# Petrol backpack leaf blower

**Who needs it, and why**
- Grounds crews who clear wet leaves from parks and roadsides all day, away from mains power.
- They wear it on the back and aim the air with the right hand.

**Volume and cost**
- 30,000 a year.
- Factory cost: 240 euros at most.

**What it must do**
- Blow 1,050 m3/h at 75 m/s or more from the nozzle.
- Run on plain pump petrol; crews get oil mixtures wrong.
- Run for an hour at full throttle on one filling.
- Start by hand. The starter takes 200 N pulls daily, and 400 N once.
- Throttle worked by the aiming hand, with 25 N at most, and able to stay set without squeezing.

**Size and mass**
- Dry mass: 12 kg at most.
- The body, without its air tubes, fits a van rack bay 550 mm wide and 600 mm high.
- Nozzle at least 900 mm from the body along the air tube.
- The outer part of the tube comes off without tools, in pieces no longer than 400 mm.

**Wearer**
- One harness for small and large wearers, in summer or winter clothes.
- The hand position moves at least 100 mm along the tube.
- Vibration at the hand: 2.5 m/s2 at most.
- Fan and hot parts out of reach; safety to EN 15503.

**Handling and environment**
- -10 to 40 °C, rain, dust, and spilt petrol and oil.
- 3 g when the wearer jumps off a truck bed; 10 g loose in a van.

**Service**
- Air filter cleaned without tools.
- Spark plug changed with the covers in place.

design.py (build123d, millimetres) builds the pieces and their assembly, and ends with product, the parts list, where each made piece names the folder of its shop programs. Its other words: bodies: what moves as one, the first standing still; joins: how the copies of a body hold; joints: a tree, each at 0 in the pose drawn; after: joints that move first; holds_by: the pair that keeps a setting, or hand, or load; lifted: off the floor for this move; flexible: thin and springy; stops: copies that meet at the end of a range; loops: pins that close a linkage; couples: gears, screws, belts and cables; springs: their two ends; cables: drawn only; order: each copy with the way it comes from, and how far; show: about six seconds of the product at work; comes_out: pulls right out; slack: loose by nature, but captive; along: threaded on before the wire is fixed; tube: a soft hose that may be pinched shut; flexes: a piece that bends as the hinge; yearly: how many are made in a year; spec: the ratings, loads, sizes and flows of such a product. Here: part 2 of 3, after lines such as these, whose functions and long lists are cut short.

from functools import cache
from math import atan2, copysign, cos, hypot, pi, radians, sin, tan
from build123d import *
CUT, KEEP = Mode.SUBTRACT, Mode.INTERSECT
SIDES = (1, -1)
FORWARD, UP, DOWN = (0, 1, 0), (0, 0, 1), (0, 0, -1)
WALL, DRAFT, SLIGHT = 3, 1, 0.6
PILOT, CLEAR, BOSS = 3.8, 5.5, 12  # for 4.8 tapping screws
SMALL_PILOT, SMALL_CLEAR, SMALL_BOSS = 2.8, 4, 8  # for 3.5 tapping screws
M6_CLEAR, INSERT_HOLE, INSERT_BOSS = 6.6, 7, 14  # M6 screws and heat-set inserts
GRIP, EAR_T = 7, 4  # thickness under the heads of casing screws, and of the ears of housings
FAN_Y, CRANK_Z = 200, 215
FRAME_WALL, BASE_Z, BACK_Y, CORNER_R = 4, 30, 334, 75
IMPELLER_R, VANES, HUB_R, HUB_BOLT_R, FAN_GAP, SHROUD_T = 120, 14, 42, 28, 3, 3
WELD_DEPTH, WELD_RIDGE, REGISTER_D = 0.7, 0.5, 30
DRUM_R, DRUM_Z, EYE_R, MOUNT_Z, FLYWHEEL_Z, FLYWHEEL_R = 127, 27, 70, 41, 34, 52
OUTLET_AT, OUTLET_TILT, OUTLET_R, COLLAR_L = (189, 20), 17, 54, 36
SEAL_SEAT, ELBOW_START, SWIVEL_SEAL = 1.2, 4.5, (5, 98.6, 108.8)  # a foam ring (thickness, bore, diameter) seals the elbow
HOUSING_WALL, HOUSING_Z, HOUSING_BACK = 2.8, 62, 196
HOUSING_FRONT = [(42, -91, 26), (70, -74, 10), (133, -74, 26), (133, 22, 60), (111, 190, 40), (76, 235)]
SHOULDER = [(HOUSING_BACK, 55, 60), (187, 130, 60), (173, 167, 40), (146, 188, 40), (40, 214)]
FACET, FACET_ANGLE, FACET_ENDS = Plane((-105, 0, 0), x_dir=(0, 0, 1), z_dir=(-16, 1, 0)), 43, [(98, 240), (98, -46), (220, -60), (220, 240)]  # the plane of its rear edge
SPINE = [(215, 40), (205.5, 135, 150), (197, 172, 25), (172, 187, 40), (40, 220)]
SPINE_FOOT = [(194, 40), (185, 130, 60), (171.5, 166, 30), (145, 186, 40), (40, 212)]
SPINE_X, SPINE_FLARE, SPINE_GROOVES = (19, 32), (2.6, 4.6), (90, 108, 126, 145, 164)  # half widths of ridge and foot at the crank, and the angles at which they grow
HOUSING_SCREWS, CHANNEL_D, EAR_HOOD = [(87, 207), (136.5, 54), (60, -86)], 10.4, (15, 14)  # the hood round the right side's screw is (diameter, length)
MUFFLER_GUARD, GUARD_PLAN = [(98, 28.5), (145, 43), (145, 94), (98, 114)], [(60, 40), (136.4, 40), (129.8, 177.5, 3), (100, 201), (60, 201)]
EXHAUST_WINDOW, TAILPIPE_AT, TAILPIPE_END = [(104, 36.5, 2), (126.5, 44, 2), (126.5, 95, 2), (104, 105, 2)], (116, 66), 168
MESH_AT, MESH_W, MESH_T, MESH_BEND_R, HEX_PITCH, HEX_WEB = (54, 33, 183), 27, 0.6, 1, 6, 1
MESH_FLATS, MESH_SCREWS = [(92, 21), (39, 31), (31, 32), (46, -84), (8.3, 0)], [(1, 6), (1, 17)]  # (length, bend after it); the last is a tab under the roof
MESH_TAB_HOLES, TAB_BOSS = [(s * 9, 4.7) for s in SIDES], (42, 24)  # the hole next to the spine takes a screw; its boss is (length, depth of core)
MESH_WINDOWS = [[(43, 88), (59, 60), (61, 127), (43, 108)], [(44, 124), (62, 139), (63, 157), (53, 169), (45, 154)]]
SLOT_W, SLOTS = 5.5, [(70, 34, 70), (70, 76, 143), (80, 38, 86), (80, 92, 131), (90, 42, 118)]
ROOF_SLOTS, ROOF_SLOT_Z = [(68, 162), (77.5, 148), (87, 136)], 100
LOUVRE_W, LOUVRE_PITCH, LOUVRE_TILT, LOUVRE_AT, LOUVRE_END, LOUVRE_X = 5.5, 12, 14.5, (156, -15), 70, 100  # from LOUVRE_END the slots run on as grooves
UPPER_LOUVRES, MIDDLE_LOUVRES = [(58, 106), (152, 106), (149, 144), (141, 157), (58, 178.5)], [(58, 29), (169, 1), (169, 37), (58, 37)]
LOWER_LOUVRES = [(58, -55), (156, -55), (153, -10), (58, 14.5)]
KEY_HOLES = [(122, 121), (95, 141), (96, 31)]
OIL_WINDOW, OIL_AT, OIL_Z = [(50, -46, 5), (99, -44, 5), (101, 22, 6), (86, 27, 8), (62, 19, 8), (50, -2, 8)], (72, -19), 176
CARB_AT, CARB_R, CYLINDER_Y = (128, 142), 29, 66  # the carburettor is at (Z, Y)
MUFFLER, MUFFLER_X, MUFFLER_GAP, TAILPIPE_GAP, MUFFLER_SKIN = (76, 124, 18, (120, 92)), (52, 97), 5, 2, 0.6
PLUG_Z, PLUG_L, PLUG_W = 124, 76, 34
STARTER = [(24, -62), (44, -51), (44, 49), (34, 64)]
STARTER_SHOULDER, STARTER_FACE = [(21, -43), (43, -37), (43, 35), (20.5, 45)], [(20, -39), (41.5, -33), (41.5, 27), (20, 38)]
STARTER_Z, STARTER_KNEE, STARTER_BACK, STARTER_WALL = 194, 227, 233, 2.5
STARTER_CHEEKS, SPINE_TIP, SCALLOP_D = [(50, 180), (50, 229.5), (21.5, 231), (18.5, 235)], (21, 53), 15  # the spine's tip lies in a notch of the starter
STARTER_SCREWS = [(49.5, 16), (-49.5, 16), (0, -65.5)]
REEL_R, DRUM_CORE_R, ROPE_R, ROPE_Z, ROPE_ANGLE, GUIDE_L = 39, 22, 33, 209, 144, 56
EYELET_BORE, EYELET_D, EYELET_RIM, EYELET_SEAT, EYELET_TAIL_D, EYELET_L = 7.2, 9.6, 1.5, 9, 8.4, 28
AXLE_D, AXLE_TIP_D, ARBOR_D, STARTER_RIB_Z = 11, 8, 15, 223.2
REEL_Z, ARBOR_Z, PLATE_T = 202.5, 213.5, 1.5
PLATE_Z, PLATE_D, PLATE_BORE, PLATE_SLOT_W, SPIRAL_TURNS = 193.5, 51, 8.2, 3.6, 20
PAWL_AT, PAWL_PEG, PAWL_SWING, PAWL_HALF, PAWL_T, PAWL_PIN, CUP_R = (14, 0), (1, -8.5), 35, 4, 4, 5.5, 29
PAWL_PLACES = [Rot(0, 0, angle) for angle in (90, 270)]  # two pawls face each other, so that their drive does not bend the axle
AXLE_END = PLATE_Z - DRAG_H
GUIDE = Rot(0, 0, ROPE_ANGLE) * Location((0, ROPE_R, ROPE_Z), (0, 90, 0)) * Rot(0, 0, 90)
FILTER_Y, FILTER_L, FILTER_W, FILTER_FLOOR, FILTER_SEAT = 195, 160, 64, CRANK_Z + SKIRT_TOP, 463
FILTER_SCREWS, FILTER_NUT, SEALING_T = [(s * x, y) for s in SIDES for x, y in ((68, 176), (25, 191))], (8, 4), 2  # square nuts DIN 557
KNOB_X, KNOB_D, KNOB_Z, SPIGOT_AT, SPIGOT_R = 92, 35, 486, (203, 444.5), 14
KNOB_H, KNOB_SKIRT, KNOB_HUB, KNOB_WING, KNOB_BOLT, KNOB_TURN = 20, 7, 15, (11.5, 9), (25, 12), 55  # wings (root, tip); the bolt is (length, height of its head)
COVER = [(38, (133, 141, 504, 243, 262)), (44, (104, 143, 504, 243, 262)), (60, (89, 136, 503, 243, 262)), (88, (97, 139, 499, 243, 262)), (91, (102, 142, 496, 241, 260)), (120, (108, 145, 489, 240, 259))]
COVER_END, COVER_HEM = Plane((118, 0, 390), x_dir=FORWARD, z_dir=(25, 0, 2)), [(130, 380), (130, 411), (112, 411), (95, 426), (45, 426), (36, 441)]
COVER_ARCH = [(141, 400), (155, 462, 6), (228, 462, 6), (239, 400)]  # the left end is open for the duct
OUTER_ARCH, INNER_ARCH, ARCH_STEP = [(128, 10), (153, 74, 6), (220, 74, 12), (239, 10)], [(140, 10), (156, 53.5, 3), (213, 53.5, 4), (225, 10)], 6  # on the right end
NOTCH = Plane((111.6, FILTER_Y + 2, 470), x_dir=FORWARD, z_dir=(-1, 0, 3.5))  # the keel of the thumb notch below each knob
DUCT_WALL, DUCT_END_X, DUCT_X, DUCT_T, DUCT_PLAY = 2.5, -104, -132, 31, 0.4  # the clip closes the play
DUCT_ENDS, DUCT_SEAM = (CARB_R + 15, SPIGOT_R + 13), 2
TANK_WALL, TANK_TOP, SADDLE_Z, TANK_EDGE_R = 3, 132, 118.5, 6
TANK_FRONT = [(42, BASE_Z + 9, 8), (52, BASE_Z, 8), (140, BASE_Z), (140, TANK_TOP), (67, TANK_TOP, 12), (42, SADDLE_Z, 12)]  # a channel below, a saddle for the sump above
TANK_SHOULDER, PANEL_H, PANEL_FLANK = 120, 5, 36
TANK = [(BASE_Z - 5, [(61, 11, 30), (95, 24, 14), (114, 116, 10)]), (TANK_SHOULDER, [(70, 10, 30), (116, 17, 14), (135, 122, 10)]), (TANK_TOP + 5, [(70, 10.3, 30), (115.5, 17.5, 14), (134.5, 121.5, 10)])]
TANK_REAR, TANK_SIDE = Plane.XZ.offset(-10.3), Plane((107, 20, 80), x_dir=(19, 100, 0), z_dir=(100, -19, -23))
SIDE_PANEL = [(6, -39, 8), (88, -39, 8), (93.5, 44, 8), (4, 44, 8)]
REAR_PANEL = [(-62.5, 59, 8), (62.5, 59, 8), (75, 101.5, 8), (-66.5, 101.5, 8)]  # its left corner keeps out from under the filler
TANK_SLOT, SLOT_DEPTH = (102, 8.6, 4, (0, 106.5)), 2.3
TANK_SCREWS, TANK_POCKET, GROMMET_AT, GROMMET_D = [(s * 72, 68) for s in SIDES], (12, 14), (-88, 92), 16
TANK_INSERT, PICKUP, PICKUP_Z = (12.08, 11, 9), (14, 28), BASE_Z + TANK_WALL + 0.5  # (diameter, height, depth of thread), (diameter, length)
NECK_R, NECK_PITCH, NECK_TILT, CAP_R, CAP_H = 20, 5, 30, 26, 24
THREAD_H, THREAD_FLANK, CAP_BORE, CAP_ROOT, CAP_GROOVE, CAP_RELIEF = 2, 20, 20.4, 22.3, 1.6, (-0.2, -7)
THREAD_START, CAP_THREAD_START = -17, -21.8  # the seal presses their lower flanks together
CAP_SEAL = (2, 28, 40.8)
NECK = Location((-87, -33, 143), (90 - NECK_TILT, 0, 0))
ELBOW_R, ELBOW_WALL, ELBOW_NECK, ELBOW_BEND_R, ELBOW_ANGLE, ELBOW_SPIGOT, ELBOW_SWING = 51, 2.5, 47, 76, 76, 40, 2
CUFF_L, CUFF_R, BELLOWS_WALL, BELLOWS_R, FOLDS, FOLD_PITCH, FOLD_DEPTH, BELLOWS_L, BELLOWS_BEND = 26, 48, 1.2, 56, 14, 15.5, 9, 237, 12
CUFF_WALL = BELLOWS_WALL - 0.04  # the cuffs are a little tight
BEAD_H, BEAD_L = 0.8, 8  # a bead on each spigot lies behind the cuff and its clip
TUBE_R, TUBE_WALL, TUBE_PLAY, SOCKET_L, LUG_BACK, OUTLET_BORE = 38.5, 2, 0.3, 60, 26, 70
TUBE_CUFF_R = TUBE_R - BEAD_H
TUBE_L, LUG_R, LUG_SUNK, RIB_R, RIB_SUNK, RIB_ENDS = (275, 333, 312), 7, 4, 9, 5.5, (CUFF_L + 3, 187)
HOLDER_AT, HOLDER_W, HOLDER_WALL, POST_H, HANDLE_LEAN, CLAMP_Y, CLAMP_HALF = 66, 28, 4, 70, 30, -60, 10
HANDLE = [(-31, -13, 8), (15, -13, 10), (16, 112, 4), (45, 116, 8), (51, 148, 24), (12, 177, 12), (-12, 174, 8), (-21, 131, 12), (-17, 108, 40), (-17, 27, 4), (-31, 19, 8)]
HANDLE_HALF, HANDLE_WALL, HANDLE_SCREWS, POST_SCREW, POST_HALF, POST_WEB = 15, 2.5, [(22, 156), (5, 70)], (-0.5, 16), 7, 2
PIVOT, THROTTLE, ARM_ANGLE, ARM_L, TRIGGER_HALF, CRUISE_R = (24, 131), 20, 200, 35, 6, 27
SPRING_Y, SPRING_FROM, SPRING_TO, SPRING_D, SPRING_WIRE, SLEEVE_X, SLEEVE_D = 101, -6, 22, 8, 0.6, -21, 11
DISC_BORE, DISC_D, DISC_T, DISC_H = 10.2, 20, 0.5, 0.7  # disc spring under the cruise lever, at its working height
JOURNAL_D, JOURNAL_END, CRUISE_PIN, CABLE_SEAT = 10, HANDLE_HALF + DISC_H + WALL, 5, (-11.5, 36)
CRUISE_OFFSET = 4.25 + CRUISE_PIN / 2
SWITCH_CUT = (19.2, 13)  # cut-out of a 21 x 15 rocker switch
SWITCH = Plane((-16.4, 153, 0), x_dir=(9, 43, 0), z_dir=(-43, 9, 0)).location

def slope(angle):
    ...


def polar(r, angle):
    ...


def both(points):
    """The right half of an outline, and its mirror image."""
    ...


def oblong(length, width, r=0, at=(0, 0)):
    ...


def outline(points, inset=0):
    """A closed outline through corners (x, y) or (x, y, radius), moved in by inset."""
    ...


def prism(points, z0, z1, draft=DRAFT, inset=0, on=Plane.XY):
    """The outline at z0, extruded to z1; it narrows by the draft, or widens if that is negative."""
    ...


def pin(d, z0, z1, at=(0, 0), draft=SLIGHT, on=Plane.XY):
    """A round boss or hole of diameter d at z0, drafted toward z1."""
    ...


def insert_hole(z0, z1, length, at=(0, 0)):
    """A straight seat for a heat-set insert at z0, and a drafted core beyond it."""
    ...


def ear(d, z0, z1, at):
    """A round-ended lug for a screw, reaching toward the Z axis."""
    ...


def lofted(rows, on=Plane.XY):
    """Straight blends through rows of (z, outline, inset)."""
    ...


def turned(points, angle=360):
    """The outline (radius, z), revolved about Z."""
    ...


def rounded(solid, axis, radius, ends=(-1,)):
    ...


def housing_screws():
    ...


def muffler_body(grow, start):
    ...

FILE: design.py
def make_muffler_shield():
    """A bright steel skin, with an air gap under it, between the muffler and the plastics; a sleeve carries it on round the tailpipe."""
    sleeve = oblong(18, 28, 2, Vector(TAILPIPE_AT) - (5, 0))
    with BuildPart() as shield:
        add([muffler_body(MUFFLER_GAP + MUFFLER_SKIN, MUFFLER_X[0]), prism(sleeve, 120 - MUFFLER_SKIN, TAILPIPE_END, 0, -TAILPIPE_GAP - MUFFLER_SKIN)])
        add([muffler_body(MUFFLER_GAP, MUFFLER_X[0]), prism(sleeve, 120, TAILPIPE_END, 0, -TAILPIPE_GAP)], mode=CUT)
    return shield.part

def make_crankshaft():
    with BuildPart() as crank:
        add([pin(2 * FLYWHEEL_R, FLYWHEEL_Z, 63.5, draft=0), pin(20, 60, 170, draft=0), pin(2 * CUP_R, 164.5, REEL_Z - 1.5, draft=0)])
        add([pin(2 * CUP_R - 4, 180, REEL_Z, draft=0), pin(REGISTER_D, FLYWHEEL_Z, FLYWHEEL_Z + 5, draft=0)], mode=CUT)
        with PolarLocations(0, 4):
            add(prism([(0, 0), tuple(polar(40, -60)), tuple(polar(40, -4))], PLATE_Z, REEL_Z, 0), mode=CUT)  # notches of the starter cup
            add(pin(6, FLYWHEEL_Z, FLYWHEEL_Z + 16, (HUB_BOLT_R, 0), 0), mode=CUT)
    return crank.part


def make_oil_cap():
    with BuildPart() as cap:
        add([pin(20, 0, -12, draft=0), rounded(pin(36, 0, 6, draft=0), Axis.Z, 2), rounded(prism(oblong(32, 6, 2.5), 5, 17, 2), Axis.Z, 1.5)])
    return cap.part


# ---- Engine housing

def spine_half_width(foot, y):
    return SPINE_X[foot] + y * slope(SPINE_FLARE[foot])


@cache
def spine(inset):
    def side(s, foot):
        plane = Plane((s * (SPINE_X[foot] - inset * 0.4), 0, 0), x_dir=UP, z_dir=(-1, s * slope(SPINE_FLARE[foot]), 0))
        return plane.location * outline((SPINE, SPINE_FOOT)[foot] + [(40, 40)], inset)
    return Solid.make_loft([side(1, 1), side(1, 0), side(-1, 0), side(-1, 1)], ruled=True)


@cache
def hood(inset):
    side, sink = [(40, -120), (HOUSING_BACK, -120)] + SHOULDER, inset / cos(radians(FACET_ANGLE)) - 10 * slope(FACET_ANGLE)
    facet = prism(FACET_ENDS, -9, 31, 0, -inset, FACET) - prism(side, -10, 32, FACET_ANGLE, sink, FACET)
    with BuildPart() as body:
        add(prism(side, -150, 150, 0, inset, Plane.ZY))
        add(prism(both(HOUSING_FRONT), 50, 220, DRAFT, inset), mode=KEEP)
        skin = [e for e in body.edges() if e.center().Z > 51 and (e.center().Z > HOUSING_BACK - inset - 0.1 or abs(e.tangent_at(0.5).X) < 0.99 and abs(e.tangent_at(0.5).Z) < 0.99)]
        fillet([e for e in skin if abs(e.tangent_at(0.5).X) < 0.999 or e.center().Y < 0], 20 - inset)
        add([facet, facet.mirror(Plane.YZ)], mode=CUT)
    return body.part


def screw_channels(inset):
    """The way in for the upper four screws; each runs out to a point as the wall falls away."""
    return [pin(CHANNEL_D + 2 * inset, HOUSING_Z + EAR_T - inset, 220, at, -SLIGHT) for at in housing_screws() if at[1] > 0]


@cache
def housing_body(inset):
    guard = prism(MUFFLER_GUARD, 50, 220, DRAFT, inset) & prism(GUARD_PLAN, -20, -120, 0, inset, Plane.XZ)
    with BuildPart() as body:
        add([hood(inset), spine(inset), guard])
        if not inset:
            add(pin(EAR_HOOD[0], HOUSING_Z, HOUSING_Z + EAR_HOOD[1], HOUSING_SCREWS[1], DRAFT))
        add(screw_channels(inset), mode=CUT)
    return body.part


def louvres(side, panel, holes=()):
    """Slanted slots that fill a panel, and keep clear of the key holes in it; as grooves they run on to the front edge."""
    with BuildSketch() as slots:
        with Locations(Location(LOUVRE_AT, -LOUVRE_TILT)):
            with GridLocations(1, LOUVRE_PITCH, 1, 31):
                Rectangle(400, LOUVRE_W)
        add(Face(outline(panel)), mode=KEEP)
        for at in holes:
            with Locations(at):
                Circle(9.5, mode=CUT)
    strips = [Solid.extrude(Plane.ZY.offset(-side * LOUVRE_X).location * face, (side * 45, 0, 0)) for face in slots.faces() if face.area > 25]
    bridge = hood(HOUSING_WALL / 2) & prism(oblong(300, 500), 52, LOUVRE_END, 0)
    return [*(Part() + strips - bridge).solids(), *[pin(13, -LOUVRE_X, -150, at, 0, Plane.ZY) for at in holes]]


def rear_windows():
    shapes = [(w, 150) for w in MESH_WINDOWS] + [(oblong(SLOT_W, y1 - y0, 1, (x, (y0 + y1) / 2)), 160) for x, y0, y1 in SLOTS]
    shapes += [([(x - SLOT_W / 2, y + 3), (x + SLOT_W / 2, y - 3), (x + SLOT_W / 2, 225), (x - SLOT_W / 2, 225)], ROOF_SLOT_Z) for x, y in ROOF_SLOTS]
    shapes += [([(50, 175), (62, 168), (60, 225), (50, 225)], ROOF_SLOT_Z), ([(42, -71), (52, -58), (88, -58), (96, -65), (62, -65), (48, -75)], 180)]
    windows = [prism([(s * x, *rest) for x, *rest in points], z, 215, -0.6, 0.4) for s in SIDES for points, z in shapes]
    starter = [prism(both(STARTER + [SPINE_TIP]), 185, 220, -SLIGHT, -0.8)] + [ear(BOSS + 3, 220, 180, at) for at in STARTER_SCREWS]
    return windows + starter + [prism(OIL_WINDOW, 180, 220, 0)] + [prism(oblong(24, 6, 1, (s * 23, -75)), 180, 220, -DRAFT) for s in SIDES]


def plug_seat():
    """The plane of the spine's roof, under the middle of the plug cover."""
    (z0, y0, _), (z1, y1) = SPINE[-2:]
    return Plane((0, y0 + (y1 - y0) * (z0 - PLUG_Z) / (z0 - z1), PLUG_Z), x_dir=(1, 0, 0), z_dir=(0, z0 - z1, y1 - y0))


def mesh_bend_axis(angle):
    return Vector(0, 0, MESH_BEND_R + MESH_T if angle > 0 else -MESH_BEND_R)


def mesh_places():
    """Where each flat of the mesh begins."""
    places = [Location()]
    for length, angle in MESH_FLATS[:-1]:
        places.append(places[-1] * Pos(0, length) * Pos(mesh_bend_axis(angle)) * Rot(angle, 0, 0) * Pos(-mesh_bend_axis(angle)))
    return places


def mesh_screws():
    return [(s * MESH_AT[0] - x, MESH_AT[1] + y) for s in SIDES for x, y in MESH_SCREWS]


def tab_screws():
    """Where the tabs of the meshes lie on their bosses."""
    x, y, z = (mesh_places()[-1] * Pos(MESH_TAB_HOLES[0])).position
    return [(s * (MESH_AT[0] - x), MESH_AT[1] + y, MESH_AT[2] - z) for s in SIDES]


def mesh_holes(flat):
    """Middles of the honeycomb's cells on one flat of the mesh; the tab has none."""
    step, first = HEX_PITCH * sin(radians(60)), 5 if flat else 27
    return [((k - 1.5 + row % 2 / 2) * HEX_PITCH, first + row * step) for row in range(int((MESH_FLATS[flat][0] - first - 4.4) // step) + 1) for k in range(4 - row % 2)]


def make_mesh():
    screws = {0: MESH_SCREWS, len(MESH_FLATS) - 1: MESH_TAB_HOLES}
    with BuildPart() as mesh:
        for flat, (place, (length, angle)) in enumerate(zip(mesh_places(), MESH_FLATS)):
            with BuildSketch(Plane(place)):
                Rectangle(MESH_W, length, align=(Align.CENTER, Align.MIN))
                if mesh_holes(flat):
                    with Locations(mesh_holes(flat)):
                        RegularPolygon((HEX_PITCH - HEX_WEB) / 2, 6, major_radius=False, rotation=30, mode=CUT)
                if flat in screws:
                    with Locations(screws[flat]):
                        Circle(SMALL_CLEAR / 2, mode=CUT)
            extrude(amount=MESH_T)
            if angle:
                section = Face(Plane.XZ.location * outline(oblong(MESH_W, MESH_T, at=(0, MESH_T / 2))))
                add(place * Pos(0, length) * Solid.revolve(section, abs(angle), Axis(mesh_bend_axis(angle), (copysign(1, angle), 0, 0))))
    return mesh.part


def inner_windows():
    """For the carburettor with its choke and primer, the exhaust, and the hoses and cable."""
    z, y = CARB_AT
    carburettor = prism([(50, y - 78), (z + 46, y - 75, 20), (z + 45, y + 38, 25), (50, y + 50)], 96, 150, 0, on=Plane.ZY)
    return [carburettor, prism(EXHAUST_WINDOW, 172, 215), prism([(-103, 50), (-100, 122, 6), (-76, 122, 6), (-73, 50)], 66, 80, 0, on=Plane.XZ)]

def make_housing():
    slots = louvres(1, UPPER_LOUVRES, KEY_HOLES[:2]) + louvres(1, MIDDLE_LOUVRES, KEY_HOLES[2:]) + louvres(1, LOWER_LOUVRES) + louvres(-1, LOWER_LOUVRES)
    with BuildPart() as housing:
        add(housing_body(0))
        add([ear(BOSS, HOUSING_Z, HOUSING_Z + EAR_T, at) for at in housing_screws() if at != HOUSING_SCREWS[1]])
        add(housing_body(HOUSING_WALL), mode=CUT)
        split(bisect_by=Plane.XY.offset(HOUSING_Z))
        add([prism(oblong(2 * spine_half_width(1, y) - 8, 3, at=(0, y)), 170, 215, -2) - spine(1.4) for y in SPINE_GROOVES], mode=CUT)
        add(rear_windows() + inner_windows() + slots, mode=CUT)
        add([prism(panel, -LOUVRE_X, -150, 0, -1.5, Plane.ZY) - hood(0.6) for panel in (UPPER_LOUVRES, LOWER_LOUVRES)], mode=CUT)  # the louvres lie in sunk panels
        add(prism(oblong(PLUG_W, PLUG_L, 4), 2, -5, 0, on=plug_seat()), mode=CUT)
        add([pin(SMALL_BOSS - 1, MESH_AT[2], HOUSING_BACK - 2, at, -DRAFT) for at in mesh_screws()])
        add([prism(oblong(SMALL_BOSS - 1, SMALL_BOSS + 9, 3.4, (x, y + 5)), z, z + TAB_BOSS[0], -SLIGHT) & hood(HOUSING_WALL / 2) for x, y, z in tab_screws()])  # they run out into the roof
        add([pin(SMALL_PILOT, at[2], at[2] + TAB_BOSS[1], at) & hood(HOUSING_WALL - 1) for at in tab_screws()], mode=CUT)
        add([pin(CLEAR, HOUSING_Z, HOUSING_Z + EAR_T, at, 0) for at in housing_screws()] + [pin(SMALL_PILOT, MESH_AT[2], HOUSING_BACK - 2.6, at, 0) for at in mesh_screws()], mode=CUT)
    return housing.part


def make_plug_cover():
    with BuildPart() as cover:
        add(rounded(prism(oblong(PLUG_W + 10, PLUG_L + 10, 6), 0, 2.6, 10), Axis.Z, 1))
        add(prism(oblong(PLUG_W + 0.6, PLUG_L + 0.6, 4), 0, -6, 3) - prism(oblong(PLUG_W - 4, PLUG_L - 4, 2), 0, -6, -3))
        add([prism([(s * (PLUG_W / 2 - 1), -HOUSING_WALL), (s * (PLUG_W / 2 + 0.8), -HOUSING_WALL - 0.05), (s * (PLUG_W / 2 - 1), -6)], -25, 25, 0, on=Plane.XZ) for s in SIDES])  # barbs
        with BuildSketch(Plane.XY.offset(2.6)):
            with Locations((0, 10)):
                Ellipse(15, 26)
        extrude(amount=-0.8, mode=CUT)
        add(prism(both([(14, -38), (12, -24), (5, -31), (1, -25)]), 2, 4.6, 10))  # finger grip
    return cover.part


def make_oil_surround():
    with BuildPart() as surround:
        add(prism(OIL_WINDOW, HOUSING_BACK, HOUSING_BACK + 2, 10, -2.6))
        add(prism(OIL_WINDOW, HOUSING_BACK, OIL_Z, 2, -0.2))
        add(prism(OIL_WINDOW, HOUSING_BACK + 2, OIL_Z + 2, 2, 1.6), mode=CUT)
        add(pin(29, OIL_Z, OIL_Z + 2, OIL_AT, 0), mode=CUT)
    return surround.part


# ---- Recoil starter

@cache
def starter_body(inset):
    rows = [(STARTER_Z - inset * 0.2, STARTER, inset), (STARTER_KNEE - inset * 0.5, STARTER_SHOULDER, inset), (STARTER_BACK - inset, STARTER_FACE, inset * 0.6)]
    with BuildPart() as body:
        add(lofted([(z, both(points), less) for z, points, less in rows]))
        add(prism(both(STARTER_CHEEKS), -80, 80, 0, inset, Plane.XZ), mode=KEEP)
        add(prism(both([SPINE_TIP, (47, 76)]), STARTER_Z - 2, STARTER_BACK, -DRAFT, -inset), mode=CUT)
        add([pin(SCALLOP_D + 2 * inset, STARTER_Z + EAR_T - inset, STARTER_BACK, at, -DRAFT) for at in STARTER_SCREWS[:2]], mode=CUT)
    return body.part


def make_starter_housing():
    guide = Plane(GUIDE)
    with BuildPart() as housing:
        add(starter_body(0))
        add([ear(BOSS, STARTER_Z, STARTER_Z + EAR_T, at) for at in STARTER_SCREWS] + [pin(15.6, 10, GUIDE_L - EYELET_RIM, draft=DRAFT, on=guide)])
        add(starter_body(STARTER_WALL), mode=CUT)
        add([prism(oblong(10, 4.5, 1, (x, -47.5)), ROPE_Z, STARTER_BACK, -DRAFT) for x in (-13, 0, 13)], mode=CUT)  # vents
        add([prism(oblong(140, 2), STARTER_RIB_Z, STARTER_BACK, -SLIGHT).rotate(Axis.Z, angle) & starter_body(1) for angle in (0, 60, 120)])  # they brace the axle, and shut the spring in
        add([pin(ARBOR_D, ARBOR_Z + 1.5, ARBOR_Z, draft=25), pin(ARBOR_D, ARBOR_Z + 1.5, STARTER_BACK - 1, draft=-SLIGHT), pin(AXLE_D, ARBOR_Z, PLATE_Z + PLATE_T), pin(AXLE_TIP_D, PLATE_Z + PLATE_T, AXLE_END, draft=0)])
        add([pin(PILOT, AXLE_END, STARTER_BACK - 3), prism(oblong(4, 1.3, at=(AXLE_D / 2 + 2.1, 0)), ARBOR_Z, ARBOR_Z + 9, 0)], mode=CUT)  # for the screw, and the spring's hook
        add(prism([(-2, ARBOR_Z), (2, ARBOR_Z), (0.65, ARBOR_Z + 2.4), (-0.65, ARBOR_Z + 2.4)], AXLE_D / 2 + 0.1, ARBOR_D, 0, on=Plane.YZ), mode=CUT)  # the hook's lead-in
        add([pin(CLEAR, STARTER_Z, STARTER_Z + EAR_T, at, 0) for at in STARTER_SCREWS] + [pin(EYELET_D - 0.08, GUIDE_L, GUIDE_L - 10, draft=0, on=guide), pin(EYELET_D - 0.4, GUIDE_L, 8, on=guide)], mode=CUT)
    return housing.part


def make_eyelet():
    """The rope runs over its round lips; its tail lines the guide, and keeps the rope off the housing as the reel empties."""
    r, lip, tail = EYELET_BORE / 2, EYELET_RIM - 0.1, EYELET_TAIL_D / 2
    return turned([(r, -EYELET_L, 0.5), (tail, -EYELET_L), (tail, -EYELET_SEAT), (EYELET_D / 2, -EYELET_SEAT), (EYELET_D / 2, -EYELET_RIM), (6.8, -EYELET_RIM), (6.8, 0, 1), (r, 0, lip)])


def on_pawl(at, swing):
    return Vector(PAWL_AT) + Vector(at).rotate(Axis.Z, swing)


def make_reel():
    rear, nose, bore, hub = ROPE_Z + 4, PLATE_Z + PLATE_T + 0.4, AXLE_D / 2 + 0.15, ARBOR_D / 2
    stop = [tuple(on_pawl((PAWL_HALF, y), PAWL_SWING))[:2] for y in (-3, -11)] + [(CUP_R - 3.7, -5), (CUP_R - 3.7, 2.5, 1), (21, 2.5, 1)]
    with BuildPart() as reel:
        add(turned([(bore, REEL_Z + 1), (bore + 0.1, nose), (hub, nose), (hub + 0.2, REEL_Z), (REEL_R, REEL_Z), (REEL_R, REEL_Z + 2.2), (DRUM_CORE_R, REEL_Z + 2.6), (DRUM_CORE_R, rear), (REEL_R, rear + 0.4),
                    (REEL_R, rear + 2.5), (28, rear + 2.5), (27.8, rear + 9.5), (26, rear + 9.5), (25.8, rear + 2.5), (DRUM_CORE_R - 2.3, rear + 2.5), (DRUM_CORE_R - 2.5, REEL_Z + 2.6),
                    (hub + 0.4, REEL_Z + 2.6), (hub + 0.2, ARBOR_Z - 0.2), (bore + 0.1, ARBOR_Z - 0.2)]))
        with Locations(PAWL_PLACES):
            add(prism(oblong(14, PAWL_PIN + 4.5, at=PAWL_AT), REEL_Z + 1, rear - 1))
            add(prism(stop, REEL_Z, REEL_Z - PAWL_T - 0.3))  # the pawl drives against this stop
            add(pin(PAWL_PIN + 0.3, REEL_Z, rear, PAWL_AT, 0), mode=CUT)
        add(pin(4, DRUM_CORE_R - 4, DRUM_CORE_R, (ROPE_Z, 0), 0, Plane.ZY), mode=CUT)  # the rope is knotted behind this hole
        add(prism(oblong(9, 4.5, 2, (REEL_R, 0)), rear - 1, rear + 3, 0), mode=CUT)  # the rope is laid in this notch to wind the spring up
        add(prism(oblong(6, 1.3, at=(27, 0)), rear + 2.5, rear + 10, -SLIGHT), mode=CUT)
    return reel.part


def make_spiral_spring():
    """It is wound into the reel's cup, where its outer hook sits; the arbor takes its inner hook. Drawn with its five turns of pre-wind."""
    def edge(offset):
        at = [polar(ARBOR_D / 2 + 1 + offset + 16 * k / 4 / SPIRAL_TURNS, -90 * k) for k in range(4 * SPIRAL_TURNS + 1)]
        return [Edge.make_three_point_arc(*at[k:k + 3]) for k in range(0, len(at) - 1, 2)]
    with BuildPart() as spring:
        with BuildSketch():
            a, b = edge(0.2), edge(-0.2)
            add(Face(Wire(a + b + [Edge.make_line(a[0] @ 0, b[0] @ 0), Edge.make_line(a[-1] @ 1, b[-1] @ 1)])))
            with Locations((7.3, -0.2), (26, 0.2)):
                Rectangle(2.9, 0.8)
        extrude(amount=6, dir=(0, 0, 1))
    return spring.part


def make_rope_coil():
    return turned(oblong(ROPE_R - DRUM_CORE_R, 7, 1.5, ((ROPE_R + DRUM_CORE_R) / 2, ROPE_Z)))


def make_pawl():
    """Swung out, the flat at its tip lies square on the notch of the starter cup."""
    face, back, w = REEL_Z - 0.3, PLATE_Z + PLATE_T + 0.3, PAWL_HALF
    with BuildPart() as pawl:
        add(prism([(-w, w, w - 0.1), (w, w, w - 0.1), (w, -13, 10), (0.5, -21.2, 0.6), (-3.6, -21.4, 0.6), (-5, -16.1, 2)], face, face - PAWL_T, DRAFT))
        add([pin(PAWL_PIN, face, face + 9), pin(4.4, face - PAWL_T, back), pin(3.4, face - PAWL_T, PLATE_Z, PAWL_PEG)])
    return pawl.part


def peg_at(swing):
    return on_pawl(PAWL_PEG, swing)


def plate_slot(place):
    return [(place * Pos(peg_at(0).normalized() * (peg_at(swing).length + play))).position for swing, play in ((0, 0.05), (PAWL_SWING, 0.4))]


def make_friction_plate():
    """The drag spring brakes it on the axle, so it lags when the reel turns, and its slots swing the pawls out or in."""
    with BuildPart() as plate:
        with BuildSketch():
            Circle(PLATE_D / 2)
            Circle(PLATE_BORE / 2, mode=CUT)
            for place in PAWL_PLACES:
                SlotArc(Edge.make_line(*plate_slot(place)), PLATE_SLOT_W, mode=CUT)
        extrude(amount=PLATE_T)
    return plate.part


def grip_body(inset):
    rows = [(inset, 14, 14), (15 + inset * 0.9, 20, 16), (20 + inset, 74, 17), (40, 80, 19)]
    return lofted([(z, oblong(length, width, 5), inset) for z, length, width in rows])


def make_starter_grip():
    with BuildPart() as grip:
        add([grip_body(0), pin(EYELET_BORE - 0.4, 1, -5)])
        add([grip_body(2.4), pin(4.2, -6, 3, draft=0)], mode=CUT)
        add(pin(240, -20, 20, (0, 35 - 120), 0, Plane.XZ), mode=KEEP)
    return grip.part


# ---- Air cleaner and intake duct

@cache
def cover_body(inset):
    rows = [(x, [(low, 400), (high, top, 37), (front, top, 28), (foot, 400)]) for x, (low, high, top, front, foot) in COVER]
    shift = lambda x: x + inset * (x < 45)
    notch = prism([(0, 0), (-32, -12), (32, -12)], -6, 36, 0, on=NOTCH).translate((-inset * 1.1, 0, 0))
    with BuildPart() as body:
        add(lofted([(-shift(x), p, inset) for x, p in reversed(rows)] + [(shift(x), p, inset) for x, p in rows], Plane.YZ))
        add(prism(both([tuple(COVER_END.from_local_coords((0, v)))[::2] for v in (0, 125)]), -80, -280, 0, inset, Plane.XZ), mode=KEEP)
        fillet([e for end in (0, -1) for e in body.faces().sort_by(Axis.X)[end].edges() if e.center().Z > 410], 6 - inset)
        add(lofted([(-1 - inset * 1.1, OUTER_ARCH, 0), (ARCH_STEP - inset * 1.1, INNER_ARCH, 0)], COVER_END))
        add([pin(KNOB_D + 3 + 2 * inset, KNOB_Z - inset, 520, (s * KNOB_X, FILTER_Y), -5) for s in SIDES] + [notch, notch.mirror(Plane.YZ)], mode=CUT)
    return body.part


def cover_hem():
    """What lies under the cover's edge: air comes in there."""
    return [prism(both(COVER_HEM), -80, -290, 0, on=Plane.XZ), prism(COVER_ARCH, -100, -130, 0, on=Plane.YZ), prism(INNER_ARCH, -10, 12, 0, 2.5, COVER_END)]


def make_filter_cover():
    with BuildPart() as cover:
        add(cover_body(0))
        add([cover_body(WALL), *cover_hem()], mode=CUT)
        ribs = [oblong(130, 1.8, at=(0, FILTER_Y + s * (FILTER_W / 2 + 1))) for s in SIDES] + [oblong(1.8, 14, at=(s * FILTER_L / 2, FILTER_Y + y)) for s in SIDES for y in (-17, 17)]
        add([prism(rib, FILTER_SEAT + 3.8, 510, -0.6) & cover_body(WALL / 2) for rib in ribs])  # they squeeze the filter's rim by a third
        add([pin(M6_CLEAR, KNOB_Z - WALL, KNOB_Z, (s * KNOB_X, FILTER_Y), 0) for s in SIDES], mode=CUT)
    return cover.part


def filter_tray(inset):
    return rounded(prism(oblong(FILTER_L, FILTER_W, 8, (0, FILTER_Y)), FILTER_SEAT, FILTER_FLOOR + inset, 1.5, inset), Axis.Z, 3.5 - inset, (0,))


def make_filter_base():
    seat, spigot = KNOB_Z - WALL, dict(at=SPIGOT_AT, on=Plane.YZ)
    with BuildPart() as base:
        add([filter_tray(0), prism(oblong(2 * KNOB_X + 20, FILTER_W + 12, 14, (0, FILTER_Y)), FILTER_SEAT, FILTER_SEAT - 2.6, 2)])
        add([pin(INSERT_BOSS, seat, FILTER_SEAT - 1, (s * KNOB_X, FILTER_Y), -DRAFT) for s in SIDES])
        add([pin(2 * SPIGOT_R - DUCT_PLAY, DUCT_X + 6, 2 - FILTER_L / 2, draft=0, **spigot), pin(2 * SPIGOT_R - DUCT_PLAY, DUCT_X + 6, DUCT_X + 4, draft=20, **spigot)])
        add([filter_tray(2.5), pin(2 * SPIGOT_R - 4, DUCT_X + 4, -70, **spigot)], mode=CUT)
        add([hole for s in SIDES for hole in insert_hole(seat, FILTER_SEAT, 8, (s * KNOB_X, FILTER_Y))], mode=CUT)
        add([pin(CLEAR, FILTER_FLOOR, FILTER_FLOOR + WALL, at, 0) for at in FILTER_SCREWS], mode=CUT)
    return base.part


def make_filter():
    with BuildPart() as element:
        add([prism(oblong(FILTER_L + 6, FILTER_W + 8, 8), 0, 5.5, 0), prism(oblong(FILTER_L, FILTER_W, 8), 0, -5, 1.5, 2.2), prism(oblong(132, FILTER_W - 8, 2), 0, 18, 0)])
        with GridLocations(6, 1, 21, 1):
            add(prism(oblong(2, FILTER_W - 14), 6, 18, 0), mode=CUT)
    return element.part


def make_knob_bolt():
    with BuildPart() as bolt:
        with BuildSketch():
            RegularPolygon(5, 6, major_radius=False)
        extrude(amount=4)
        add(pin(6, 0, -KNOB_BOLT[0], draft=0))
    return bolt.part


def make_knob():
    """Two thick, ribbed wings on a skirt, cored from below; it is moulded over the head of an M6 bolt."""
    r, (root, tip) = KNOB_D / 2, KNOB_WING
    wings = both([(0.1, -root / 2), (r - 0.8, -tip / 2, 3.5), (r - 0.8, tip / 2, 3.5), (0.1, root / 2)])
    with BuildPart() as knob:
        add([rounded(pin(KNOB_D, 0, KNOB_SKIRT, draft=2), Axis.Z, 1.5), rounded(pin(KNOB_HUB, 0, KNOB_H - 0.5, draft=DRAFT), Axis.Z, 1), rounded(prism(wings, 0, KNOB_H), Axis.Z, 1)])
        add(pin(KNOB_D - 5.5, 0, KNOB_SKIRT - 2.6, draft=2) - pin(KNOB_HUB - 2, 0, KNOB_SKIRT, draft=-2), mode=CUT)
        add([prism(oblong(6.4, 4.8, 1.5, (s * 10.8, 0)), 1, KNOB_H - 2.6) for s in SIDES], mode=CUT)
        add([prism(oblong(0.9, 2, at=(s * x, t * (root / 2 - x * (root - tip) / KNOB_D + 0.1))), KNOB_SKIRT + 1.5, KNOB_H + 1, -SLIGHT) for s in SIDES for t in SIDES for x in (7.4, 9.3, 11.2, 13.1)], mode=CUT)
        add(Pos(0, 0, KNOB_BOLT[1]) * make_knob_bolt(), mode=CUT)
    return knob.part


def duct_span():
    return Vector(SPIGOT_AT) - Vector(FAN_Y - CARB_AT[0], CRANK_Z + CARB_AT[1])


def duct_cup(inset, depth, radius=0):
    """It lies along X, from the carburettor to the filter, and rises from the seam at Z = 0."""
    span, (big, small) = duct_span().length, DUCT_ENDS
    lean = (big - small) / span
    with BuildPart() as cup:
        with BuildSketch():
            Circle(big - inset)
            with Locations((span, 0)):
                Circle(small - inset)
            Polygon(*[(x + (r - inset) * lean, s * (r - inset) * (1 - lean ** 2) ** 0.5) for x, r, s in ((0, big, -1), (span, small, -1), (span, small, 1), (0, big, 1))], align=None)
        extrude(amount=depth, taper=2)
    return rounded(cup.solid(), Axis.Z, radius) if radius else cup.solid()


def duct_room():
    return duct_cup(DUCT_WALL, DUCT_T / 2 - DUCT_WALL, 6 - DUCT_WALL)


def duct_half():
    return duct_cup(0, DUCT_T / 2, 6) + duct_cup(-DUCT_SEAM, DUCT_WALL) - duct_room()


def duct_sleeves():
    return (0, CARB_R), (duct_span().length, SPIGOT_R)


def make_duct():
    """The half with the two sleeves."""
    root, end = DUCT_T / 2, DUCT_T / 2 + DUCT_END_X - DUCT_X
    with BuildPart() as duct:
        add(duct_half())
        add(duct_cup(-0.6, 1.2) - duct_cup(1.2, 1.2), mode=CUT)
        for x, r in duct_sleeves():
            add(Pos(x, 0) * turned([(0, root - 1), (r + DUCT_WALL + 3, root - 1), (r + DUCT_WALL + 0.08, root + 2.5), (r + DUCT_WALL - 0.16, end), (0, end)]))
            add(Pos(x, 0) * turned([(0, root - 4), (r + 3, root - 4), (r + 1, root), (r, root + 1.5), (r + 0.24, end), (0, end)]), mode=CUT)
    return duct.part


def make_duct_lid():
    """Its tongue is welded into the duct's groove."""
    return mirror(duct_half(), Plane.XY) + (duct_cup(-0.4, 1.2) - duct_cup(1, 1.2))


def make_band(r):
    """A worm-drive hose clip, 9 wide."""
    with BuildPart() as band:
        add([pin(2 * r + 1.4, -4.5, 4.5, draft=0), prism(oblong(10, 20, 3, (r + 4, 0)), -5, 5, 0), pin(7, 9, 17, (r + 5, 0), 0, Plane.XZ)])
        add(pin(2 * r, -5, 5, draft=0), mode=CUT)
    return band.part


# ---- Fuel tank

def make_tank_insert():
    """It is heat-set into a blind pocket of the tank's floor, so that no petrol can reach the thread. Its knurl is left out."""
    d, height, depth = TANK_INSERT
    return turned([(3, 0), (d / 2, 0), (d / 2, height - 1), (d / 2 - 0.6, height), (0, height), (0, depth), (3, depth)])


def tank_block(inset):
    return lofted([(z, both(points), inset) for z, points in TANK])


def tank_panels(inset):
    """Each stands proud of the wall, on sloping flanks."""
    root = 5
    less = inset / cos(radians(PANEL_FLANK)) - root * slope(PANEL_FLANK)
    rear, side = (prism(points, -root, 2 * PANEL_H - inset, PANEL_FLANK, less, plane) & tank_block(inset - PANEL_H) for points, plane in ((REAR_PANEL, TANK_REAR), (SIDE_PANEL, TANK_SIDE)))
    return [rear, side, side.mirror(Plane.YZ)]

@cache
def tank_body(inset, past=0):
    r, depth = TANK_POCKET[0] / 2 + inset, TANK_POCKET[1] + inset
    slot = prism(oblong(*TANK_SLOT), 0.5, -SLOT_DEPTH - inset, 45, -inset * 2 ** 0.5, TANK_REAR)
    with BuildPart() as body:
        add(tank_block(inset))
        add(prism(both(TANK_FRONT), 10, -140, 0, inset, Plane.XZ), mode=KEEP)
        fillet(body.edges(Select.NEW), TANK_EDGE_R - inset)
        add(pin(2 * (NECK_R - inset), past, -80, draft=0, on=Plane(NECK)))
        if inset:
            fillet(body.edges(Select.NEW), inset + 0.6)
        add(rounded(slot, Axis.Y, inset + 0.8), mode=CUT)
        add(tank_panels(inset))
        add([Pos(*at, BASE_Z) * turned([(0, -1), (r, -1), (r, depth, 3 + inset), (0, depth)]) for at in TANK_SCREWS], mode=CUT)
    return body.part


def thread(root, tip, width, z, turns):
    """The filler's right-hand trapezoidal thread, of that width at its tip, rising from z."""
    half = width / 2 + (tip - root) * slope(THREAD_FLANK)
    section = Face(Plane.XZ.location * outline([(root, z - half), (tip, z - width / 2), (tip, z + width / 2), (root, z + half)]))
    turn = Solid.sweep(section, Edge.make_helix(NECK_PITCH, NECK_PITCH, root, (0, 0, z)), is_frenet=True)
    return [Pos(0, 0, k * NECK_PITCH) * turn for k in range(turns)]


def neck_thread():
    return [NECK * turn for turn in thread(NECK_R - 0.2, NECK_R + THREAD_H, CAP_GROOVE - 0.2, THREAD_START, 2)]


def make_tank():
    with BuildPart() as tank:
        add([tank_body(0), *neck_thread()])
        add(tank_body(TANK_WALL), mode=CUT)
        add(pin(GROMMET_D, TANK_TOP - 5, TANK_TOP, GROMMET_AT, 0), mode=CUT)
    return tank.part


def cap_blank():
    """Drawn from the neck's end, Z outward."""
    top = 2 + WALL
    with BuildPart() as cap:
        add(rounded(pin(2 * (CAP_R - 1), top - CAP_H, top, draft=1), Axis.Z, 2))
        add(pin(2 * CAP_R + 2.4, top - CAP_H, top - CAP_H + 2.5))
        with PolarLocations(CAP_R - 3, 8):
            add(prism(oblong(8, 3.6, 1.5), top - CAP_H, top + 0.6, 2))
        add(pin(2 * CAP_BORE, top - CAP_H, CAP_SEAL[0] - 0.4, draft=SLIGHT), mode=CUT)
        add(pin(2 * CAP_ROOT + 0.4, top - CAP_H, top - CAP_H + 2.4, draft=45), mode=CUT)  # the thread's lead-in
    return cap.part


def make_fuel_cap():
    """Its thread, grips the neck's for two turns, 1.6 deep; for want of an unscrewing mould it is chased, and runs out in a relief."""
    with BuildPart() as cap:
        add(cap_blank())
        add(thread(CAP_BORE - 1, CAP_ROOT, CAP_GROOVE, CAP_THREAD_START, 4), mode=CUT)
        add(pin(2 * CAP_ROOT + 0.2, *CAP_RELIEF, draft=0), mode=CUT)
    return cap.part


def make_seal(thickness, bore, d):
    return make_ring(bore, d, 0, thickness)


def grommet_holes():
    """For the feed hose, the return hose and the vent."""
    return [polar(4.2, angle) for angle in (-30, 210, 90)]


def make_pickup():
    """A weighted felt filter, which follows the petrol on its slack hose, and is hooked out through the filler."""
    r, length = PICKUP[0] / 2, PICKUP[1]
    return turned([(0, 0), (r, 0, 2), (r, length - 8, 2), (1.5, length - 8), (1.5, length), (0, length)])


def make_vent():
    return turned([(0, -15), (1.2, -15), (2.8, -9.6), (2.5, -9.6), (2.5, 0), (3.5, 0), (3.5, 1), (0, 1)])


def make_grommet():
    with BuildPart() as grommet:
        add(turned([(0, -7), (8, -7), (10, -TANK_WALL), (GROMMET_D / 2 + 0.3, -TANK_WALL), (GROMMET_D / 2 + 0.3, 0), (11, 0), (11, 2.5), (0, 2.5)]))
        add([pin(4.5, -7, 3, at, 0) for at in grommet_holes()], mode=CUT)
    return grommet.part


# ---- Air tubes; each is drawn with the air flowing along +Z and Y up

def bent(radius, angle):
    """The place after a bend of that radius toward +Y."""
    return Pos(0, radius) * Rot(-angle, 0, 0) * Pos(0, -radius)


ELBOW_END = Pos(0, 0, ELBOW_NECK) * bent(ELBOW_BEND_R, ELBOW_ANGLE)
BELLOWS_END = bent(BELLOWS_L / radians(BELLOWS_BEND), BELLOWS_BEND)


def spigot_bead(r, z, way, past):
    """The outline of a spigot beyond the cuff's end at z, back to the axis."""
    return [(r, z), (r + BEAD_H, z + way * BEAD_L * 0.55), (r, z + way * BEAD_L), (r, z + way * (BEAD_L + past))][:3 + bool(past)] + [(0, z + way * (BEAD_L + past))]


def elbow_body(inset, past=0):
    r, bead, spigot = ELBOW_R - inset, ELBOW_R + 3 - inset, CUFF_R - inset
    ring = Face(Wire.make_circle(r, Plane((0, 0, ELBOW_NECK), x_dir=(0, -1, 0))))
    with BuildPart() as body:
        add(Rot(0, 0, -90) * turned([(0, ELBOW_START - past), (bead, ELBOW_START - past), (bead, COLLAR_L - 6.6 - inset * 0.4), (r, COLLAR_L - 3.6 - inset * 0.4), (r, ELBOW_NECK), (0, ELBOW_NECK)]))
        add(Solid.revolve(ring, ELBOW_ANGLE, Axis((0, ELBOW_BEND_R, ELBOW_NECK), (-1, 0, 0))))
        add(ELBOW_END * Rot(0, 0, -90) * turned([(0, 0), (r, 0), (r, 8 - inset * 0.3), (spigot, 13 - inset * 0.3), *spigot_bead(spigot, ELBOW_SPIGOT, 1, past)]))
    return body.part


def make_elbow():
    return elbow_body(0) - elbow_body(ELBOW_WALL)


def bellows_body(inset, past=0):
    """Drawn with the slight bend in which it hangs."""
    def ring(z, r):
        arc = min(max(z, 0), BELLOWS_L)
        return bent(BELLOWS_L / radians(BELLOWS_BEND), BELLOWS_BEND * arc / BELLOWS_L) * Wire.make_circle(r, Plane((0, 0, z - arc), x_dir=(0, -1, 0)))
    big, small, root = CUFF_R + CUFF_WALL, TUBE_CUFF_R + CUFF_WALL, BELLOWS_R - FOLD_DEPTH
    fold = [(0.1, root), (0.4, BELLOWS_R), (0.6, BELLOWS_R), (0.9, root)]
    side = [(-CUFF_L - past, big), (0, big)] + [((k + f) * FOLD_PITCH, r - 5 * (k / FOLDS) ** 4) for k in range(FOLDS) for f, r in fold][1:] + [(BELLOWS_L, small), (BELLOWS_L + CUFF_L + past, small)]
    ways = [(Vector(b) - Vector(a)).normalized() for a, b in zip(side, side[1:])]
    side = [Vector(p) + (a + b).cross(Vector(0, 0, 1)) * inset / (1 + a.dot(b)) for p, a, b in zip(side, ways[:1] + ways, ways + ways[-1:])]
    return Solid.make_loft([ring(p.X, p.Y) for p in side], ruled=True)


def make_bellows():
    return bellows_body(0) - bellows_body(BELLOWS_WALL, 1)


def twist_slot(inset):
    """A raised channel in the socket: in along the top, a quarter turn round, and through a low neck into the dome that holds the lug."""
    z, r, at = SOCKET_L - LUG_BACK, LUG_R + TUBE_WALL - inset, TUBE_R - LUG_SUNK
    ring, neck = (Face(Wire.make_circle(r + play, Plane((0, at, z), z_dir=(1, 0, 0), x_dir=(0, -1, 0)))) for play in (0.4, -0.6))
    domes = [Pos(0, at, z) * Solid.make_sphere(r + 1.2), Pos(-at, 0, z) * Rot(0, 0, 10) * Solid.make_sphere(r + 0.05)]
    return [pin(2 * r + 1.4, -90, z, (0, at), 0), Solid.revolve(ring, 78 - inset * 0.7, Axis.Z), Solid.revolve(neck, 20, Axis.Z).rotate(Axis.Z, 69)] + domes


def tube_body(kind, inset, past=0):
    """0: the handle tube, with a rib; 1: the middle tube; 2: the end tube."""
    length, r, socket = TUBE_L[kind], TUBE_R - inset, TUBE_R + TUBE_PLAY + TUBE_WALL - inset
    spigot = [*spigot_bead(r - BEAD_H, 0, -1, past)[::-1], (r - BEAD_H, CUFF_L), (r, CUFF_L + 2)]
    start = [(0, -past), (socket, -past), (socket, SOCKET_L + 1 - inset * 0.15), (r, SOCKET_L + 8 - inset * 0.15)] if kind else spigot
    tip = OUTLET_BORE / 2 + TUBE_WALL - inset
    end = [(r, length - 40), (tip, length), (tip, length + past)][:2 + bool(past)] if kind == 2 else [(r, length + past)]
    with BuildPart() as body:
        add(Rot(0, 0, 45) * turned([*start, *end, (0, length + past)]))
        with PolarLocations(0, 2):
            if kind:
                add(twist_slot(inset))
            if kind < 2:
                add(Pos(TUBE_R - LUG_SUNK, 0, length - LUG_BACK) * Solid.make_sphere(LUG_R - inset))
        if kind == 0:
            r, (z0, z1) = RIB_R - inset, RIB_ENDS
            add(Pos(0, TUBE_R - RIB_SUNK, 0) * turned([(0, z0 + inset), (r, z0 + inset, r - 0.2), (r, z1 - inset, r - 0.2), (0, z1 - inset)]))
        split(bisect_by=Plane.XY.offset(start[0][1]))
    return body.part


def make_tube(kind):
    return tube_body(kind, 0) - tube_body(kind, TUBE_WALL)


# ---- Control handle

HANDLE_ON_HOLDER = Pos(0, POST_H) * Rot(0, -90, 0) * Rot(0, 0, -HANDLE_LEAN)


def holder_bore():
    """A straight, tight seat with chamfered mouths, and the slit; it narrows beyond the screw, where the ears' heels meet."""
    ends, r, land = [(0, s * 40) for s in SIDES], TUBE_R - 0.04, HOLDER_W / 2 - 2
    seat = [turned([(0, 0), (r, 0), (r, s * land), (r + 0.8, s * (land + 3)), (0, s * (land + 3))]) for s in SIDES]
    slit = [prism(points, *z, -SLIGHT) for points in (oblong(7, 40, at=(0, CLAMP_Y + 14)), oblong(2, 30, at=(0, CLAMP_Y))) for z in ends]
    return seat + [pin(2 * RIB_R + 0.6, *z, (0, TUBE_R - RIB_SUNK), -SLIGHT) for z in ends] + slit


def make_holder():
    """A slit ring round the handle tube, with a post for the handle."""
    ring, half, post = TUBE_R + HOLDER_WALL, HOLDER_W / 2, Plane(HANDLE_ON_HOLDER)
    tongue = [(1, -34), (22, -21), (10, -10, 6), (9, 25, 5), (-10, 25, 5), (-10, -10, 6)]
    with BuildPart() as holder:
        add([pin(2 * ring, -half, half, draft=0), pin(2 * (RIB_R + HOLDER_WALL), -half, half, (0, TUBE_R - RIB_SUNK), 0)])
        for s in SIDES:
            add(prism(oblong(22, 36, 7, (0, CLAMP_Y + 8)), 0, s * CLAMP_HALF, on=Plane.ZY))
            add(prism(both([(30, 28), (4, POST_H - 15)]), -3, 3, 0) & prism(oblong(4, 120), 0, s * 31, on=Plane.ZY))  # gusset
            add(prism(tongue, 0, s * POST_HALF, on=post) - prism(tongue, s * POST_WEB, s * POST_HALF, -DRAFT, 2.8, post))
        add(holder_bore() + [pin(M6_CLEAR, -CLAMP_HALF, CLAMP_HALF, (0, CLAMP_Y), 0, Plane.ZY), pin(CLEAR, -5, 5, draft=0, on=post), pin(SMALL_CLEAR, -5, 5, POST_SCREW, 0, post)], mode=CUT)
    return holder.part


@cache
def handle_body(inset):
    return rounded(prism(HANDLE, 0, HANDLE_HALF - inset, 1.5, inset), Axis.Z, 7 - inset)


def on_arm(r, offset, angle=0):
    """A point beside the trigger's arm, with the trigger pulled by angle."""
    return Vector(PIVOT) + Vector(r, offset).rotate(Axis.Z, ARM_ANGLE - angle)


def handle_openings():
    trigger = prism([(10, 78), (30, 78), (39, 110), (39, 122), (10, 122)], -1, TRIGGER_HALF + 0.5, DRAFT)
    post = prism([(-11, -3), (-11, -20), (22, -20), (22, -16), (11, -3)], -1, POST_HALF + 0.3)
    switch = [prism(oblong(*SWITCH_CUT), 2, -5, 0, on=Plane(SWITCH)), prism(oblong(SWITCH_CUT[0] + 2, 8), -1.3, -5, 0, on=Plane(SWITCH))]
    return [trigger, post, *switch, pin(SLEEVE_D - 0.4, 4, 20, (SLEEVE_X, 0), 0, Plane.XZ)]


def screw_wells():
    return [pin(7.2, 6, 16, at, -DRAFT) for at in HANDLE_SCREWS + [POST_SCREW]]


def handle_half(left):
    roof = HANDLE_HALF - 1
    with BuildPart() as half:
        add(handle_body(0))
        add(pin(16, HANDLE_HALF - 1, HANDLE_HALF + 1, draft=5))
        add([handle_body(HANDLE_WALL), *handle_openings()], mode=CUT)
        add([prism(oblong(24, 3.4, 1.6, (0, 0)), 8, 16, -3, on=Plane(Location((4, y), -35))) - handle_body(0.8) for y in range(36, 100, 10)], mode=CUT)  # grip grooves
        add([pin(SMALL_BOSS + 2 * left, 0, roof, at, -DRAFT) & handle_body(1) for at in HANDLE_SCREWS] + [pin(SMALL_BOSS + 2 * left, POST_WEB, roof, POST_SCREW, -DRAFT), pin(BOSS - 1, POST_WEB, roof, draft=-DRAFT)])
        add([pin(BOSS - 1, TRIGGER_HALF + 0.3, roof, PIVOT, -DRAFT), prism(oblong(2, 12, at=(SPRING_FROM - 1, SPRING_Y)), 0, roof, -SLIGHT)])
        add([prism(oblong(10, 1.6, at=(SPRING_FROM + 3, SPRING_Y + s * 5.2)), 0, roof, -SLIGHT) for s in SIDES])  # with the rib, the spring's pocket
        add(prism(oblong(7, 2.4, at=CABLE_SEAT), 1, roof, -SLIGHT) & handle_body(1))  # the throttle cable's casing bears on this rib
        heel = Vector(PIVOT) + (Vector(SPRING_TO + 1.3, 87.5) - Vector(PIVOT)).rotate(Axis.Z, -THROTTLE)
        add(prism(oblong(12, 2.4, 1.1, heel - (6.05, 0)), 0, roof, -SLIGHT))  # full throttle: the trigger's blade lands on this rib
        if left:
            add(pin(JOURNAL_D, roof, JOURNAL_END, PIVOT, 0))  # journal of the cruise lever
            add([pin(CLEAR + 0.2, 0, 20, at) for at in (PIVOT, (0, 0))] + [pin(SMALL_CLEAR, 0, 7, at, 0) for at in HANDLE_SCREWS + [POST_SCREW]] + screw_wells(), mode=CUT)
            add(cruise_slot(), mode=CUT)
        else:
            idle = prism(oblong(2.4, 8, 1.1), 0, roof, -SLIGHT, on=Plane(Location(tuple(on_arm(17, 8.05)), ARM_ANGLE)))
            add([pin(8.6, TRIGGER_HALF + 1, -TRIGGER_HALF - 0.3, PIVOT), idle])  # the trigger's journal and idle stop
            add([pin(PILOT, -7, roof - 1, PIVOT), pin(CLEAR + 0.2, 0, 20)] + [pin(SMALL_PILOT, 0, 16 if at[1] < 100 else roof - 1, at) for at in HANDLE_SCREWS + [POST_SCREW]], mode=CUT)
    return half.part


def cruise_slot():
    a, b, c = (on_arm(CRUISE_R, CRUISE_OFFSET, angle) for angle in (0.4, THROTTLE / 2, THROTTLE - 0.4))
    with BuildPart() as slot:
        with BuildSketch(Plane.XY.offset(8)):
            SlotArc(Edge.make_three_point_arc(a, b, c), CRUISE_PIN + 0.5)
        extrude(amount=10)
    return slot.part


def make_handle_right():
    return handle_half(False)


def make_handle_left():
    return mirror(handle_half(True), Plane.XY)


def make_trigger():
    blade = [(17, 124), (31, 138, 6), (35, 112, 10), (34, 98, 20), (39, 84, 2), (SPRING_TO + 2, 84, 3), (SPRING_TO, 94), (SPRING_TO, 112, 6)]
    arm = [tuple(on_arm(r, s * 4))[:2] + (c,) for r, s, c in ((0, 1, 0), (ARM_L + 4, 1, 3), (ARM_L + 4, -1, 3), (0, -1, 0))]
    with BuildPart() as trigger:
        add([prism(blade, 0, TRIGGER_HALF), pin(14, 0, TRIGGER_HALF, PIVOT, DRAFT), prism(arm, 0, 2.2, 0)])
        add([prism(blade, TRIGGER_HALF, 1.2, 0, 2.2) - pin(14, 0, TRIGGER_HALF, PIVOT, DRAFT), pin(9, 0, TRIGGER_HALF, PIVOT, 0), pin(3.2, 0, 3, on_arm(ARM_L, 0), 0)], mode=CUT)
        mirror(about=Plane.XY)
        add(pin(4.4, SPRING_TO + 1, SPRING_TO - 4, (SPRING_Y, 0), 8, Plane.YZ))
    return trigger.part


def make_trigger_spring():
    return make_ring(SPRING_D - 2 * SPRING_WIRE, SPRING_D, 0, SPRING_TO - SPRING_FROM)


def make_cruise_lever():
    """Its pin lifts the trigger's arm, and friction keeps it there."""
    tip, face = on_arm(CRUISE_R, CRUISE_OFFSET), -HANDLE_HALF - DISC_H
    with BuildPart() as lever:
        add([pin(DISC_D + 1, face, face - WALL, PIVOT, 0), prism([tuple(on_arm(r, o))[:2] + (c,) for r, o, c in ((0, 8, 0), (CRUISE_R + 10, 13, 4), (CRUISE_R + 10, -2, 4), (0, -6, 0))], face, face - WALL, 0)])
        add([pin(CRUISE_PIN, face, 2, tip), rounded(prism(oblong(4, 16, 1.9, on_arm(CRUISE_R + 7, 5.5)), face, face - 17, 1.5), Axis.Z, 1, (0,))])
        add(pin(JOURNAL_D + 0.3, face, face - WALL, PIVOT, 0), mode=CUT)
    return lever.part
